Hand-over note: mounting rail kit for a rack UPS

I visited a maker of uninterruptible power supplies. Their 2U unit weighs 50 kg with batteries, too much to hang from its front ears. They want a rail kit in every carton, to carry it in four-post 19-inch racks. They expect 10,000 kits a year.

**Rack (EIA-310)**
- 450 mm clear between posts; hole columns 465.1 ±1.6 mm apart; 9.5 mm square holes in 2 mm posts.
- Their customers' racks measure 740 to 900 mm between the facing sides of the front and rear posts. One kit must suit all.
- Nothing may stand outside 2U (88.9 mm).

**UPS**
- Chassis 424 mm wide and 86 mm high, centred in the 2U.
- Each side has two sets of fixing points in its 2 mm wall. A set is two tapped M4 holes 133 mm apart, 34 mm above mid-height, and a slot 9 wide and 7 high. The slot's top edge is 8.5 mm below the holes and its centre 9 mm inside the right-hand hole, seen square on. There is 5 mm free behind the wall. The rearmost hole is 640 mm behind the ears.
- Each ear takes two M5 screws, 44.45 mm apart about mid-height, and needs threads behind the front post. The ears are cut away for 28 mm between them.

**Use**
- One person fits the kit with a screwdriver. The length is set by hand with less than 50 N, stays where it is left, and survives a 200 N pull at either end of its travel.
- Two people then push the UPS in from the front.
- Under the UPS, sag stays below 3 mm.
- A 200 N sideways shove must neither drop the UPS nor leave anything bent.
- All metal parts are earthed to the painted rack without extra wires.
- Rooms are indoors, sometimes damp.

**Targets**
- Kit mass below 5 kg.
- Works cost below 15 euros, screws included.

---

**What the rack and the UPS leave us**

The chassis is 424 mm wide and the posts are 450 mm apart, so there are 13 mm a side. Above and below the chassis only 1.45 mm of the 2U is free.

I rate the kit at 60 kg, for uneven weight and rough handling. That is 294 N a rail, or 147 N at each of the four sets of fixing points. For the side push and the pull on the travel stops I take 250 N.

The racks run from 740 to 900 mm. A rail must go in between the posts before it is opened, so it closes to 700 mm. I give it 300 mm of stroke, up to 1000 mm, because the extra reach only moves one stop. All loads are checked at 1000 mm.

**Beside the chassis, not under it**

An angle shelf under each edge of the UPS is the simplest support. Even in 2 mm sheet it does not fit the 1.45 mm below the chassis. Ball-bearing slides would fit the 13 mm at the sides, but they pay for smooth travel under load that nobody needs here, and the 15 euro target rules them out.

So a plain rail stands on edge at each side, and short cleats on the UPS ride on its top. Standing on edge, the rail can be 82 mm high, which makes it a stiff beam for little steel.

**Two channels that hold each other**

Each rail is an outer and an inner channel: flat webs whose long edges are turned over into open hems. The outer hems wrap the inner ones with 0.3 mm of play all round, so only lengthwise travel is left.

The alternative is two strips with slots and clamping bolts. Those bolts would have to be tightened deep inside the rack, and the joint would rely on their friction. The hems need no tightening.

The outer channel is 669 mm long, because the rear cleats end 650 mm behind the ears and must sit on it. It goes to the front post. The inner hem's top is 2.3 mm lower, so with the inner channel in front the cleats would meet a step on the way in.

At 1000 mm the channels still overlap by 363 mm. If the inner section alone carried 294 N at mid-span, the stress would be 294 × 1000 / 4 / 2530 mm³ = 29 MPa in the full section, and about 37 MPa where the slots round its spring tongues weaken the web. Its bending sag would be 0.3 mm. The play lets the channels tilt by 0.6 mm over the 363 mm overlap, which drops the outer channel's free end by about 0.6 mm.

The sheet is 2 mm outside and 1.5 mm inside. The next gauges up, 2.5 and 2 mm, would add about 1.1 kg and break the 5 kg limit.

**Keeping the rails from spreading**

A flat ledge on the cleat would carry the weight, but a side push would then load one rail while the other slid free. The ledge therefore ends in a lip turned down 50 degrees, which hooks over the rounded hem. When a rail tries to move outward, the lip bears on the hem's flank and the weight pulls the rail back, with up to 147 × tan 50° = 175 N a cleat before friction. Both rails then share the push.

The lip has to pass between the posts, and this sets the rail's place. With the hole column 18 mm from its flat face, the rail stands 2.55 mm from the chassis. A cleat then reaches 12.65 mm out, inside the 13 mm. The front flange stops 2.5 mm below the hem's crown, because the lip hangs 2 mm below it and must slide over.

**Setting the length with one pair of hands**

Two spring tongues are cut in each inner web, and each presses a dimple on the outer web. A tongue is 18 mm wide, 1.5 mm thick and 50 mm from root to dimple. Bent 0.8 mm it would press with 20 N if its root were rigid; I estimate 16 N. Two tongues × 16 N × two rubbing faces × 0.2 friction gives about 13 N of drag. The inner rail weighs about 8 N, so it should stay put even on end. The tongues also connect the two channels electrically.

The travel stop is an M4 screw in a lug on one outer lip. It runs between two ears on the inner lip. A screw can go in after the channels are joined, whereas a fixed stop would block assembly.

**Fixing to painted posts**

Each flange has four M5 threads at the middle four hole heights of the 2U. The pattern is symmetric, so the left rail is the right one turned over, and two dies make all four channels. A thread tapped in 1.5 mm sheet would have less than two turns, so I use self-clinching nuts on the side away from the post, where tightening pulls them into the sheet.

Two screws hold each flange. At the front they take the middle holes, 12.7 mm apart, and leave the outer pair to the ears. Their 12 mm heads clear each other by 0.7 mm. A 9.2 mm shoulder centres each screw in its square hole, and teeth under the head cut through the paint.

**Coil, dies and bought parts**

The channels are S280GD steel, for its yield strength, and the cleats DX51D. Both are bought already galvanised. Plating after forming would add an operation and trap liquid in the hems.

- **Channels, 20,000 of each a year:** a progressive die each, which pierces, closes the hems, forms the flange and cuts off. Roll forming would suit the hems at several times this number, but the flange would still need a press. Inside radii are at least 0.8 of the thickness, which spares the zinc, and the die needs reliefs between hem and flange.
- **Cleats, 40,000 a year:** their own progressive die, then deburring in a vibratory bowl.
- **Bought:** 16 clinch nuts, 2 stop screws, 8 shouldered rack screws, 8 flat-head M4 cleat screws with locking patches, and a printed label, which the model leaves out.

**Order of assembly**

1. Press four nuts into every flange.
2. Slide the outer channel over the inner one's tail, whose lips are cut back as a lead-in.
3. Drive the stop screw into its lug.
4. Run the rail through its stroke and close it.
5. Pack two rails with four cleats, the screws and the label for the UPS.

**Check against the brief**

- **740 to 900 mm:** met; 700 to 1000 mm.
- **Between the posts:** not shown; nominally 449.3 mm over the cleats. That is only 0.35 mm a side, so the UPS must go in straight, and the tolerances of chassis and cleats must be fixed to fit before release. With columns 463.5 mm apart, the cleats' plates clear the rails by 0.25 mm a side, less 0.15 mm of play at the screws.
- **Within 2U:** met; the cleats end at most 43.7 mm above the middle, against 44.45. With columns 466.7 mm apart, a cleat close to a post rides up by as much as 0.9 mm, and half the rail's 82 mm, 1.5 mm of sheet, the 0.9 mm and 0.3 mm for play in the square holes make 43.7 mm. The chassis, lifted with it, ends at 44.2 mm; sagging, it ends 43 + 1 + 0.15 = 44.15 mm below the middle. The cleat's thumb tab is flat for this reason: bent up by 1.4 mm, it would end up to 0.7 mm over. Flat, it leaves the thumb less to hold.
- **Sag below 3 mm:** met on paper; about 1 mm, with play and the cleats' give.
- **Side push:** to be tested. I estimate that both rails bow 7 to 10 mm at full length, with 230 MPa at the worst point. This is the price of thin rails on edge. DX51D has no guaranteed yield strength, so channels made of it might not spring back fully. They are therefore S280GD, with a yield strength of at least 280 MPa; whether it takes the tight bends without cracking has to be tried.
- **Hand force and holding the length:** to be tested. Even at a friction of 0.5 the drag is about 32 N, but at 0.1 a rail stood on end may creep. If it does, the dimples must be 1.7 mm high instead of 1.4, for about 9 to 44 N.
- **Pull at the stops:** met on paper. 250 N on a 1.05 mm lever bends the M4 screw to about 86 MPa; class 4.8 yields at about 320 MPa.
- **One person, one screwdriver:** to be tested. A screwdriver drives every screw, but a hand must hold each 2 kg rail up until its first screw is in.
- **Threads for the ears:** met; the screw heads span 24.7 mm inside the 28 mm cut-away.
- **Fixing points of the UPS:** met; the cleat's holes are 133 mm apart, its 8 mm hook enters the 9 mm slot, and nothing reaches more than 2.6 mm behind the wall.
- **Earthing:** to be tested, through teeth, tongues and the cleats' contact with the rails.
- **Damp rooms:** the faces are zinc-coated; the cut edges are bare and rely on the zinc beside them. To be tested.
- **Mass below 5 kg:** met; about 4.2 kg (rails 4.0, cleats 0.16, the rest 0.05).
- **Cost:** not costed. Coated coil, plain hems and shared left and right parts serve it, but steel, press work and bought parts must be priced against the 15 euros before release.

Nothing catches the UPS as it is drawn out. Two people must take its weight, and if one slips, 50 kg can fall on their feet. The kit therefore brings a label for the front of the UPS: "Before you draw this unit out, set a lift table or a firm stack level with its underside." The same line is meant for the UPS's manual. A label stops no fall, so this hazard stays open: the rails need a catch, which isn't in the model yet, or the maker must agree to do without; his answer isn't in.

design.py (build123d, millimetres) builds the pieces and their assembly, and ends with product, the parts list, where each made piece names the folder of its shop programs. Its other words: bodies: what moves as one, the first standing still; joins: how the copies of a body hold; joints: a tree, each at 0 in the pose drawn; holds_by: the pair that keeps a setting, or hand, or load; stops: copies that meet at the end of a range; order: each copy with the way it comes from, and how far; show: about six seconds of the product at work; stands: false if it is held, hung or bolted down; mounted: what a wall, door or bench holds; beside: lies by the product; carries: the load of its use; yearly: how many are made in a year; spec: the ratings, loads, sizes and flows of such a product.

FILE: design.py
"""UPS rack mounting rail kit: two rails, each an outer and an inner that telescope, and four cleats, stamped from galvanised steel."""
from math import asin, atan2, degrees
from types import SimpleNamespace

from build123d import *


# Rack face to EIA-310: holes 15.875, 12.7 and 15.875 apart, 9.5 square, in columns 465.1 +-1.6 apart; 450 between the posts
RACK_UNIT, RACK_GAP, RACK_COLUMNS = 44.45, 12.7, 465.1
HOLES = (-RACK_UNIT / 2, -RACK_GAP / 2, RACK_GAP / 2, RACK_UNIT / 2)
HOLE_COLUMN = 18
THREAD, NUT_D, NUT_H, SHANK_D, SHANK_H = 5, 8.7, 2, 6.4, 0.9  # self-clinching nut M5
NUT_HOLE = 6.35  # 0.05 tight on the shank
RATED_KG, SIDE_PUSH = 60, 250  # on the kit
UPS_W = 424  # the maker's chassis: 449.3 over its cleats, whose plates stand 1.05 off the rails (0.25 in the narrowest rack)

# All sheet pieces
BEND_RATIO = 0.8  # inside radius over thickness
CORNER_R = 1

# Rails: the outer one's flange goes to the front post, so that the cleats meet no step on their way in or out
CLOSED_LENGTH = 700
SHOWING = 31  # of the inner rail, when closed
STROKE = 300  # for posts 700 to 1000 apart
PLAY = 0.3  # a side, between the hems
TAIL_ROOM, TAIL_CUT = 6, 5  # from the inner rail's tail to the outer flange's face; the lead-in on its lips
WEB = 72  # the flat between the hems, alike in both rails
FLANGE_W, FLANGE_R = 25, 4
HEM_START, RELIEF_W, RELIEF_PAST = 8.5, 2.5, 2  # the relief between flange and hem
OUTER_T, INNER_T = 2, 1.5  # sheet gauges
INNER = SimpleNamespace(t=INNER_T, length=CLOSED_LENGTH - TAIL_ROOM, hem_r=BEND_RATIO * INNER_T, lip=8.5, tail_cut=TAIL_CUT,
                        flange_h=75, relief_flare=2.5, inset=OUTER_T + PLAY, stop_side=1)
OUTER = SimpleNamespace(t=OUTER_T, length=CLOSED_LENGTH - SHOWING, hem_r=INNER.hem_r + INNER_T + PLAY, lip=5.5, tail_cut=0,
                        flange_h=77, relief_flare=0, inset=0, stop_side=-1)  # the cleats' lips pass over this flange, 2.5 under the crown
CROWN_R = OUTER.hem_r + OUTER_T

# Travel stop: a screw in a flat lug of one outer lip runs between two ears on the inner lip
STOP_AT, STOP_REACH = 60, 11.5  # from the outer rail's open end and from the hem
STOP_D, STOP_L, STOP_HEAD_D, STOP_HEAD_H = 4, 5, 8, 3.1  # pan head screw M4
STOP_Y, LUG_W, LUG_R = OUTER.length - STOP_AT, 14, 4
LUG = [(STOP_Y - LUG_W / 2, LUG_W, STOP_REACH + LUG_W / 2 - OUTER.lip, LUG_R)]
EAR_W, EAR_H = 12, 5
EARS = [(SHOWING + STOP_AT + y, EAR_W, EAR_H, CORNER_R) for y in (-STOP_D / 2 - EAR_W, STOP_D / 2 + STROKE)]

# Drag: two spring tongues in the inner web press their dimples on the outer web, keep the length and bond the halves
TONGUE_X, TONGUE_YS = 16.5, (440, 620)  # the dimples' places, always within the overlap
TONGUE_W, TONGUE_L, TONGUE_TIP = 18, 50, 7  # its length runs from the dimple to the root
SLOT_W, SLOT_R = 2, 0.8  # round each tongue
DIMPLE_D, DIMPLE_H = 3, 1.4
TONGUE_FLEX = degrees(atan2(DIMPLE_H - PLAY, TONGUE_L + DIMPLE_D / 2))

# Cleat: an angle, two screwed to each side of the UPS within 650 of its ears, where they ride on the outer rail alone.
# Its plate hangs between the UPS and the rail's flat face; its ledge lies on the top hem, and the ledge's lip hooks over the crown.
CLEAT_L = 153
CLEAT_T = 1.5
CLEAT_R = BEND_RATIO * CLEAT_T
HEEL = CLEAT_R + CLEAT_T
PLATE_W, PLATE_CUT = 14, 5
CROWN_OUT = (RACK_COLUMNS - UPS_W) / 2 - HOLE_COLUMN + CROWN_R  # from the side of the UPS
LIP_PAST, LIP_ANGLE, LIP_LEG, LIP_LEAD = 1.75, 50, 2, 6  # turned down, with a lead-in at each end
LIP_AT = CROWN_OUT + LIP_PAST
NOTCH_AT, NOTCH_L, NOTCH_OUT, NOTCH_FLARE = 68, 34, 5, 2
THUMB_W, THUMB_OUT = 10, 11  # a flat tab: bent up, it would leave 2U in the widest racks
THUMB_RELIEF_W, THUMB_RELIEF_OUT = 2.5, 5.5
LIPS = [(THUMB_W + THUMB_RELIEF_W, NOTCH_AT - NOTCH_FLARE), (NOTCH_AT + NOTCH_L + NOTCH_FLARE, CLEAT_L)]
SCREWS_IN, SCREWS_DOWN = 10, 8.5  # two flat-head screws M4, one near each end, fasten it and carry the load
SCREWS_AT = (SCREWS_IN, CLEAT_L - SCREWS_IN)
SINK_D, SINK_HOLE = 7.6, 5.8  # coined countersinks, which keep the heads clear of the rail
HOOK_AT, HOOK_W, HOOK_DOWN = 130, 8, 20
HOOK_LIP = 3  # rises behind a 2 mm wall, in a slot of the UPS, and locates the cleat for its screws
HOOK_RELIEF_W, HOOK_RELIEF_D = 4, 2.5

# Screws that come with the kit
CLEAT_SCREW = SimpleNamespace(d=4, length=6, head_d=7.5, head_h=1.2)  # undercut flat head
# Two to a flange: the shoulder centres the rail in the post's square hole, and the head's teeth bond it through the paint.
# At the front they stand side by side in the middle holes, which leaves the top and bottom ones to the ears of the UPS
RACK_SCREW = SimpleNamespace(length=10, head_d=12, head_h=2, shoulder_d=9.2, shoulder_h=1.5)

# The kit as it is laid out
RAIL_SPACING = 99
CLEATS, CLEAT_AT, CLEAT_PITCH, CLEAT_TURN = 4, (183.5, -65.5), 23, 7
SCREW_COUNT, SCREW_ROW_AT, SCREW_PITCH = 8, (380, 115), 18
# A cleat leans back until it lies on its heel and the tip of its hook
HOOK_TIP = Vector(HOOK_DOWN - HOOK_LIP - 2 * HEEL, CLEAT_R + 2 * HEEL)
LEAN = degrees(atan2(HOOK_TIP.Y, HOOK_TIP.X) - asin(HEEL / HOOK_TIP.length))


# Cut edges, as corners (u, v, radius)
def web_edge(c):
    """One side of a web, from the flange's bend through the relief to the start of the hem."""
    floor, flank = WEB / 2 - RELIEF_PAST, HEM_START - RELIEF_W
    return [(c.flange_h / 2, flank - c.relief_flare, CORNER_R), (floor, flank, CORNER_R), (floor, HEM_START, CORNER_R)]


def lip_edge(c, teeth):
    """A lip's free edge as (reach from the hem, y, radius), with its teeth (y, width, height, radius)."""
    edge = [(c.lip, HEM_START, CORNER_R)]
    for y, w, h, r in teeth:
        edge += [(c.lip, y, CORNER_R), (c.lip + h, y, r), (c.lip + h, y + w, r), (c.lip, y + w, CORNER_R)]
    if c.tail_cut:
        edge.append((c.lip, c.length - c.tail_cut, CORNER_R))
    return edge + [(c.lip - c.tail_cut, c.length, CORNER_R)]


def tongue_slot(y):
    """The U that frees a spring tongue; its root lies toward the tail."""
    tip, end = y - TONGUE_TIP, y + TONGUE_L + SLOT_R

    def side(way):
        near, far = TONGUE_X + way * TONGUE_W / 2, TONGUE_X + way * (TONGUE_W / 2 + SLOT_W)
        return [(near, tip, CORNER_R), (near, end, SLOT_R), (far, end, SLOT_R), (far, tip - SLOT_W, CORNER_R + SLOT_W)]
    return side(1) + side(-1)[::-1]


def cleat_lip(start, end):
    """The leg of a cleat's lip as (x, from the bend, radius)."""
    return [(start, 0, 0), (start + LIP_LEAD, LIP_LEG, CORNER_R), (end - LIP_LEAD, LIP_LEG, CORNER_R), (end, 0, 0)]


# The cleat's plate as (x, down, radius), before and after its hook; its ledge as (x, out, radius), at the relief and the notch
PLATE_TO_HOOK = [(0, PLATE_W - PLATE_CUT, CORNER_R), (PLATE_CUT, PLATE_W, CORNER_R), (HOOK_AT - HOOK_RELIEF_W, PLATE_W, CORNER_R),
                 (HOOK_AT - HOOK_RELIEF_W, PLATE_W - HOOK_RELIEF_D, CORNER_R), (HOOK_AT, PLATE_W - HOOK_RELIEF_D, CORNER_R)]
PLATE_FROM_HOOK = [(HOOK_AT + HOOK_W, PLATE_W, CORNER_R), (CLEAT_L - PLATE_CUT, PLATE_W, CORNER_R), (CLEAT_L, PLATE_W - PLATE_CUT, CORNER_R)]
THUMB_RELIEF = [(THUMB_W, THUMB_RELIEF_OUT, CORNER_R), (THUMB_W + THUMB_RELIEF_W, THUMB_RELIEF_OUT, CORNER_R)]
NOTCH = [(NOTCH_AT - NOTCH_FLARE, LIP_AT, 0), (NOTCH_AT, NOTCH_OUT, CORNER_R),
         (NOTCH_AT + NOTCH_L, NOTCH_OUT, CORNER_R), (NOTCH_AT + NOTCH_L + NOTCH_FLARE, LIP_AT, 0)]
UP = (Align.CENTER, Align.CENTER, Align.MIN)
DOWN = (Align.CENTER, Align.CENTER, Align.MAX)


def flat(corners):
    """A face from its corners (u, v, radius)."""
    with BuildSketch() as face:
        with BuildLine():
            FilletPolyline(*[(u, v) for u, v, _ in corners], radius=[r for _, _, r in corners], close=True)
        make_face()
    return face.sketch


def tab(u, width, root, tip, radius=CORNER_R):
    """A face that reaches from v = root to v = tip, with its two free corners rounded."""
    return flat([(u, root, 0), (u + width, root, 0), (u + width, tip, radius), (u, tip, radius)])


def bend(plane, centre, radius, t, start, angle, length):
    """A bend in sheet t thick, drawn about its centre and carried along the plane's normal."""
    with BuildPart() as part:
        with BuildSketch(plane):
            with BuildLine():
                CenterArc(centre, radius + t / 2, start, angle)
            trace(line_width=t)
        extrude(amount=length, dir=plane.z_dir)
    return part.part


def channel(c, teeth):
    """A web with two open hems and an end flange: x across, y from the flange's face, z from the flat face."""
    root = c.t + BEND_RATIO * c.t
    with BuildPart() as part:
        with BuildSketch():  # web
            add(flat([(0, root, 0), (c.flange_h / 2, root, 0), *web_edge(c), (WEB / 2, HEM_START, 0), (WEB / 2, c.length, 0), (0, c.length, 0)]))
            mirror(about=Plane.YZ)
        extrude(amount=c.t)
        for side in (-1, 1):  # hems and their lips
            add(bend(Plane.XZ.offset(-c.length), (side * WEB / 2, c.t + c.hem_r), c.hem_r, c.t, -90, side * 180, c.length - HEM_START))
            lip = [(0, HEM_START, 0), *lip_edge(c, teeth if side == c.stop_side else []), (0, c.length, 0)]
            with BuildSketch(Plane.XY.offset(c.t + 2 * c.hem_r)):
                add(flat([(side * (WEB / 2 - reach), y, r) for reach, y, r in lip]))
            extrude(amount=c.t)
        add(bend(Plane.YZ.offset(-c.flange_h / 2), (root, root), root - c.t, c.t, 180, 90, c.flange_h))
        with BuildSketch(Plane.XZ):  # flange
            add(tab(-c.flange_h / 2, c.flange_h, root, FLANGE_W - c.inset, FLANGE_R))
            with Locations(*[(x, HOLE_COLUMN - c.inset) for x in HOLES]):
                Circle(NUT_HOLE / 2, mode=Mode.SUBTRACT)
        extrude(amount=-c.t)
    return part.part


STOP_SEAT = Location((STOP_REACH - WEB / 2, STOP_Y, 2 * CROWN_R))


def make_outer_rail():
    with BuildPart() as part:
        add(channel(OUTER, LUG))
        with Locations(STOP_SEAT):  # tapped for the stop screw
            Hole(STOP_D / 2, OUTER_T)
    return part.part


def spring_tongue():
    """From its root at the origin toward -y, with the dimple on its underside"""
    with BuildPart() as part:
        with BuildSketch():
            add(tab(-TONGUE_W / 2, TONGUE_W, 0, -TONGUE_L - TONGUE_TIP))
        extrude(amount=INNER_T, dir=(0, 0, 1))
        for z, mode in ((0, Mode.ADD), (INNER_T, Mode.SUBTRACT)):
            with Locations((0, -TONGUE_L, z)):
                Cone(DIMPLE_D / 2, DIMPLE_D / 2 + DIMPLE_H, DIMPLE_H, align=DOWN, mode=mode)
    return part.part


def make_inner_rail():
    with BuildPart() as part:
        add(channel(INNER, EARS))
        for y in TONGUE_YS:  # each tongue is drawn as it sits, pushed aside by the outer web
            with BuildSketch():
                add(flat(tongue_slot(y)))
                with Locations((TONGUE_X, y + TONGUE_L)):
                    Rectangle(TONGUE_W, TONGUE_L + TONGUE_TIP, align=(Align.CENTER, Align.MAX))
            extrude(amount=INNER_T, dir=(0, 0, 1), mode=Mode.SUBTRACT)
            add(Location((TONGUE_X, y + TONGUE_L, 0), (-TONGUE_FLEX, 0, 0)) * spring_tongue())
    return part.part


def make_cleat():
    """x along it, y up from the top of the ledge, z out from the side of the UPS."""
    neck = HOOK_DOWN - HEEL
    with BuildPart() as part:
        plate = [(0, HEEL, 0), *PLATE_TO_HOOK, (HOOK_AT, neck, 0), (HOOK_AT + HOOK_W, neck, 0), *PLATE_FROM_HOOK, (CLEAT_L, HEEL, 0)]
        with BuildSketch():  # plate
            add(flat([(x, -down, r) for x, down, r in plate]))
        extrude(amount=CLEAT_T)
        with Locations(*[(x, -SCREWS_DOWN, CLEAT_T) for x in SCREWS_AT]):
            CounterSinkHole(SINK_HOLE / 2, SINK_D / 2, counter_sink_angle=90)
        add(bend(Plane.YZ, (-HEEL, HEEL), CLEAT_R, CLEAT_T, -90, 90, CLEAT_L))
        with BuildSketch(Plane.XZ):  # ledge
            add(flat([(0, HEEL, 0), (0, THUMB_OUT, CORNER_R), (THUMB_W, THUMB_OUT, CORNER_R), *THUMB_RELIEF, (LIPS[0][0], LIP_AT, 0), *NOTCH,
                      (CLEAT_L, LIP_AT, 0), (CLEAT_L, HEEL, 0)]))
        extrude(amount=CLEAT_T)
        for start, end in LIPS:  # its lip, on both sides of the notch
            add(bend(Plane.YZ.offset(start), (-HEEL, LIP_AT), CLEAT_R, CLEAT_T, 0, LIP_ANGLE, end - start))
            with BuildSketch(Plane(Location((0, -HEEL, LIP_AT), (90 + LIP_ANGLE, 0, 0))).offset(-HEEL)):
                add(flat(cleat_lip(start, end)))
            extrude(amount=CLEAT_T)
        add(bend(Plane.YZ.offset(HOOK_AT), (-neck, -CLEAT_R), CLEAT_R, CLEAT_T, 90, 180, HOOK_W))
        with BuildSketch(Plane.XY.offset(-2 * CLEAT_R)):  # the hook's lip
            add(tab(HOOK_AT, HOOK_W, -neck, HOOK_LIP - neck))
        extrude(amount=-CLEAT_T)
    return part.part


def make_clinch_nut():
    with BuildPart() as part:
        Cylinder(NUT_D / 2, NUT_H, align=UP)
        Cylinder(SHANK_D / 2, SHANK_H, align=DOWN)
        Hole(THREAD / 2)
    return part.part


def make_stop_screw():
    with BuildPart() as part:
        Cylinder(STOP_HEAD_D / 2, STOP_HEAD_H, align=UP)
        fillet(part.edges().sort_by(Axis.Z)[-1], STOP_HEAD_H / 2)
        Cylinder(STOP_D / 2, STOP_L, align=DOWN)
    return part.part


def make_rack_screw(s=RACK_SCREW):
    """Standing on its head, without its teeth and recess"""
    with BuildPart() as part:
        for d, height in ((s.head_d, 0), (s.shoulder_d, s.shoulder_h), (THREAD, s.length)):
            Cylinder(d / 2, s.head_h + height, align=UP)
    return part.part


def make_cleat_screw(s=CLEAT_SCREW):
    """Standing on its head, without its recess"""
    with BuildPart() as part:
        Cone(s.head_d / 2, s.head_d / 2 - s.head_h, s.head_h, align=UP)
        Cylinder(s.d / 2, s.length, align=UP)
    return part.part


MIDDLE = WEB / 2 + CROWN_R
RAILS = [Location((0, 0, MIDDLE)), Location((0, RAIL_SPACING, MIDDLE), (180, 0, 0))]  # the second is the first turned over
OUTERS = [rail * Plane((CLOSED_LENGTH, 0, 0), x_dir=(0, 0, -1), z_dir=(0, 1, 0)).location for rail in RAILS]
INNERS = [rail * Plane((0, INNER.inset, 0), x_dir=(0, 0, 1), z_dir=(0, 1, 0)).location for rail in RAILS]
NUTS = [place * Location((x, c.t, HOLE_COLUMN - c.inset), (-90, 0, 0))
        for c, places in ((OUTER, OUTERS), (INNER, INNERS)) for place in places for x in HOLES]
LYING = Location((0, 0, HEEL), (-LEAN, 0, 0)) * Location((0, HEEL, -HEEL))
CLEAT_ROW = [Location((*CLEAT_AT, 0), CLEAT_TURN) * Location((0, -i * CLEAT_PITCH, 0)) * LYING for i in range(CLEATS)]
SCREW_ROW = [Location(SCREW_ROW_AT) * Pos(X=i * SCREW_PITCH) for i in range(SCREW_COUNT)]

if __name__ == "__main__":
    outer, inner, cleat, nut = make_outer_rail(), make_inner_rail(), make_cleat(), make_clinch_nut()
    stop_screw, rack_screw, cleat_screw = make_stop_screw(), make_rack_screw(), make_cleat_screw()
    assembly = Compound(children=[
        *[place * outer for place in OUTERS],  # Outer rail
        *[place * inner for place in INNERS],  # Inner rail
        *[place * nut for place in NUTS],  # Clinch nut
        *[place * STOP_SEAT * stop_screw for place in OUTERS],  # Stop screw
        *[place * cleat for place in CLEAT_ROW],  # Cleat
        *[place * rack_screw for place in SCREW_ROW],  # Rack screw
        *[place * Pos(Y=SCREW_PITCH) * cleat_screw for place in SCREW_ROW],  # Cleat screw
    ])

STEEL = {"material": "galvanised steel DX51D", "finish": "zinc steel"}
CHANNEL_STEEL = {**STEEL, "material": "galvanised steel S280GD"}  # yields at 280 MPa or more, for the side push
CHANNELS = ["Outer rail-1", "Outer rail-2", "Inner rail-1", "Inner rail-2"]
NUTS_IN = {name: [f"Clinch nut-{len(HOLES) * i + n + 1}" for n in range(len(HOLES))] for i, name in enumerate(CHANNELS)}
SLIDES = {"near length": ("Outer rail-1", "Inner rail-1", "Stop screw-1"), "far length": ("Outer rail-2", "Inner rail-2", "Stop screw-2")}
LOOSE = [f"{name}-{i + 1}" for name, count in (("Cleat", CLEATS), ("Rack screw", SCREW_COUNT), ("Cleat screw", SCREW_COUNT)) for i in range(count)]


def rail_steps(outer, inner, screw, hem_side):
    """Nuts into both flanges, the outer rail over the inner one's tail, and last the stop screw."""
    return [{"put": [inner]}, {"put": NUTS_IN[inner], "from": [1, 0, 0], "travel": 10},
            {"group": f"{outer} with nuts", "steps": [{"put": [outer]}, {"put": NUTS_IN[outer], "from": [-1, 0, 0], "travel": 10}]},
            {"put": [f"@{outer} with nuts"], "from": [1, 0, 0], "travel": CLOSED_LENGTH},
            {"put": [screw], "from": [0, hem_side, 0], "travel": 10}]


product = {
    "name": "UPS rack mounting rail kit",
    "yearly": 10000,
    "pieces": {"Outer rail": {"folder": "outer_rail", **CHANNEL_STEEL},
               "Inner rail": {"folder": "inner_rail", **CHANNEL_STEEL},
               "Cleat": {"folder": "cleat", **STEEL},
               "Clinch nut": {"bought": "CLINCH M5"},
               "Stop screw": {"bought": "ISO7045 M4x5"},
               "Rack screw": {"bought": "square-hole rack screw M5 x 10, centring shoulder 9.2, serrated head 12 across", "material": "steel", "finish": "zinc steel"},
               "Cleat screw": {"bought": "undercut flat-head screw M4 x 6, with locking patch", "material": "steel", "finish": "zinc steel"}},
    "bodies": {"outer rails": CHANNELS[:2], **{f"{slide} slider": [inner, *NUTS_IN[inner]] for slide, (_, inner, _) in SLIDES.items()}},
    "joins": [[nut, name, "press"] for name in CHANNELS for nut in NUTS_IN[name]],
    "joints": [{"name": slide, "type": "slide", "on": "outer rails", "moves": f"{slide} slider", "at": list(place.position),
                "axis": [-1, 0, 0], "range": [0, STROKE], "holds_by": [inner, outer]}
               for (slide, (outer, inner, _)), place in zip(SLIDES.items(), INNERS)],
    "stops": [{"joint": slide, "at": end, "between": [inner, screw]} for slide, (_, inner, screw) in SLIDES.items() for end in (0, STROKE)],
    "order": [*rail_steps(*SLIDES["near length"], 1),
              {"group": "far rail", "steps": rail_steps(*SLIDES["far length"], -1)}, {"put": ["@far rail"], "from": [0, 0, 1], "travel": 100},
              {"put": LOOSE, "from": [0, 0, 1], "travel": 100}],
    "show": [{"move": {"near length": STROKE}, "seconds": 1.8}, {"move": {"far length": STROKE}, "seconds": 1.8},
             {"move": {"near length": 0, "far length": 0}, "seconds": 2.4}],
    "carries": [{"on": CHANNELS[:2], "newtons": RATED_KG * 9.81}, {"on": CHANNELS[:2], "newtons": SIDE_PUSH, "way": [0, 1, 0]}],
    "stands": False,
    "mounted": CHANNELS,  # each by its flange alone, once the length is set
    "beside": LOOSE,
    "spec": {"mates": [["Outer rail-1", "rack 19 rail"], ["Inner rail-1", "rack 19 rail"]],
             "work": [{"drive": slide, "by": "hand", "out": slide, "travel": STROKE} for slide in SLIDES],
             "loads": [{"joint": slide, "newtons": 250} for slide in SLIDES],  # an arm's full pull against the stops
             "rated_kg": RATED_KG, "grams": 4250},
}
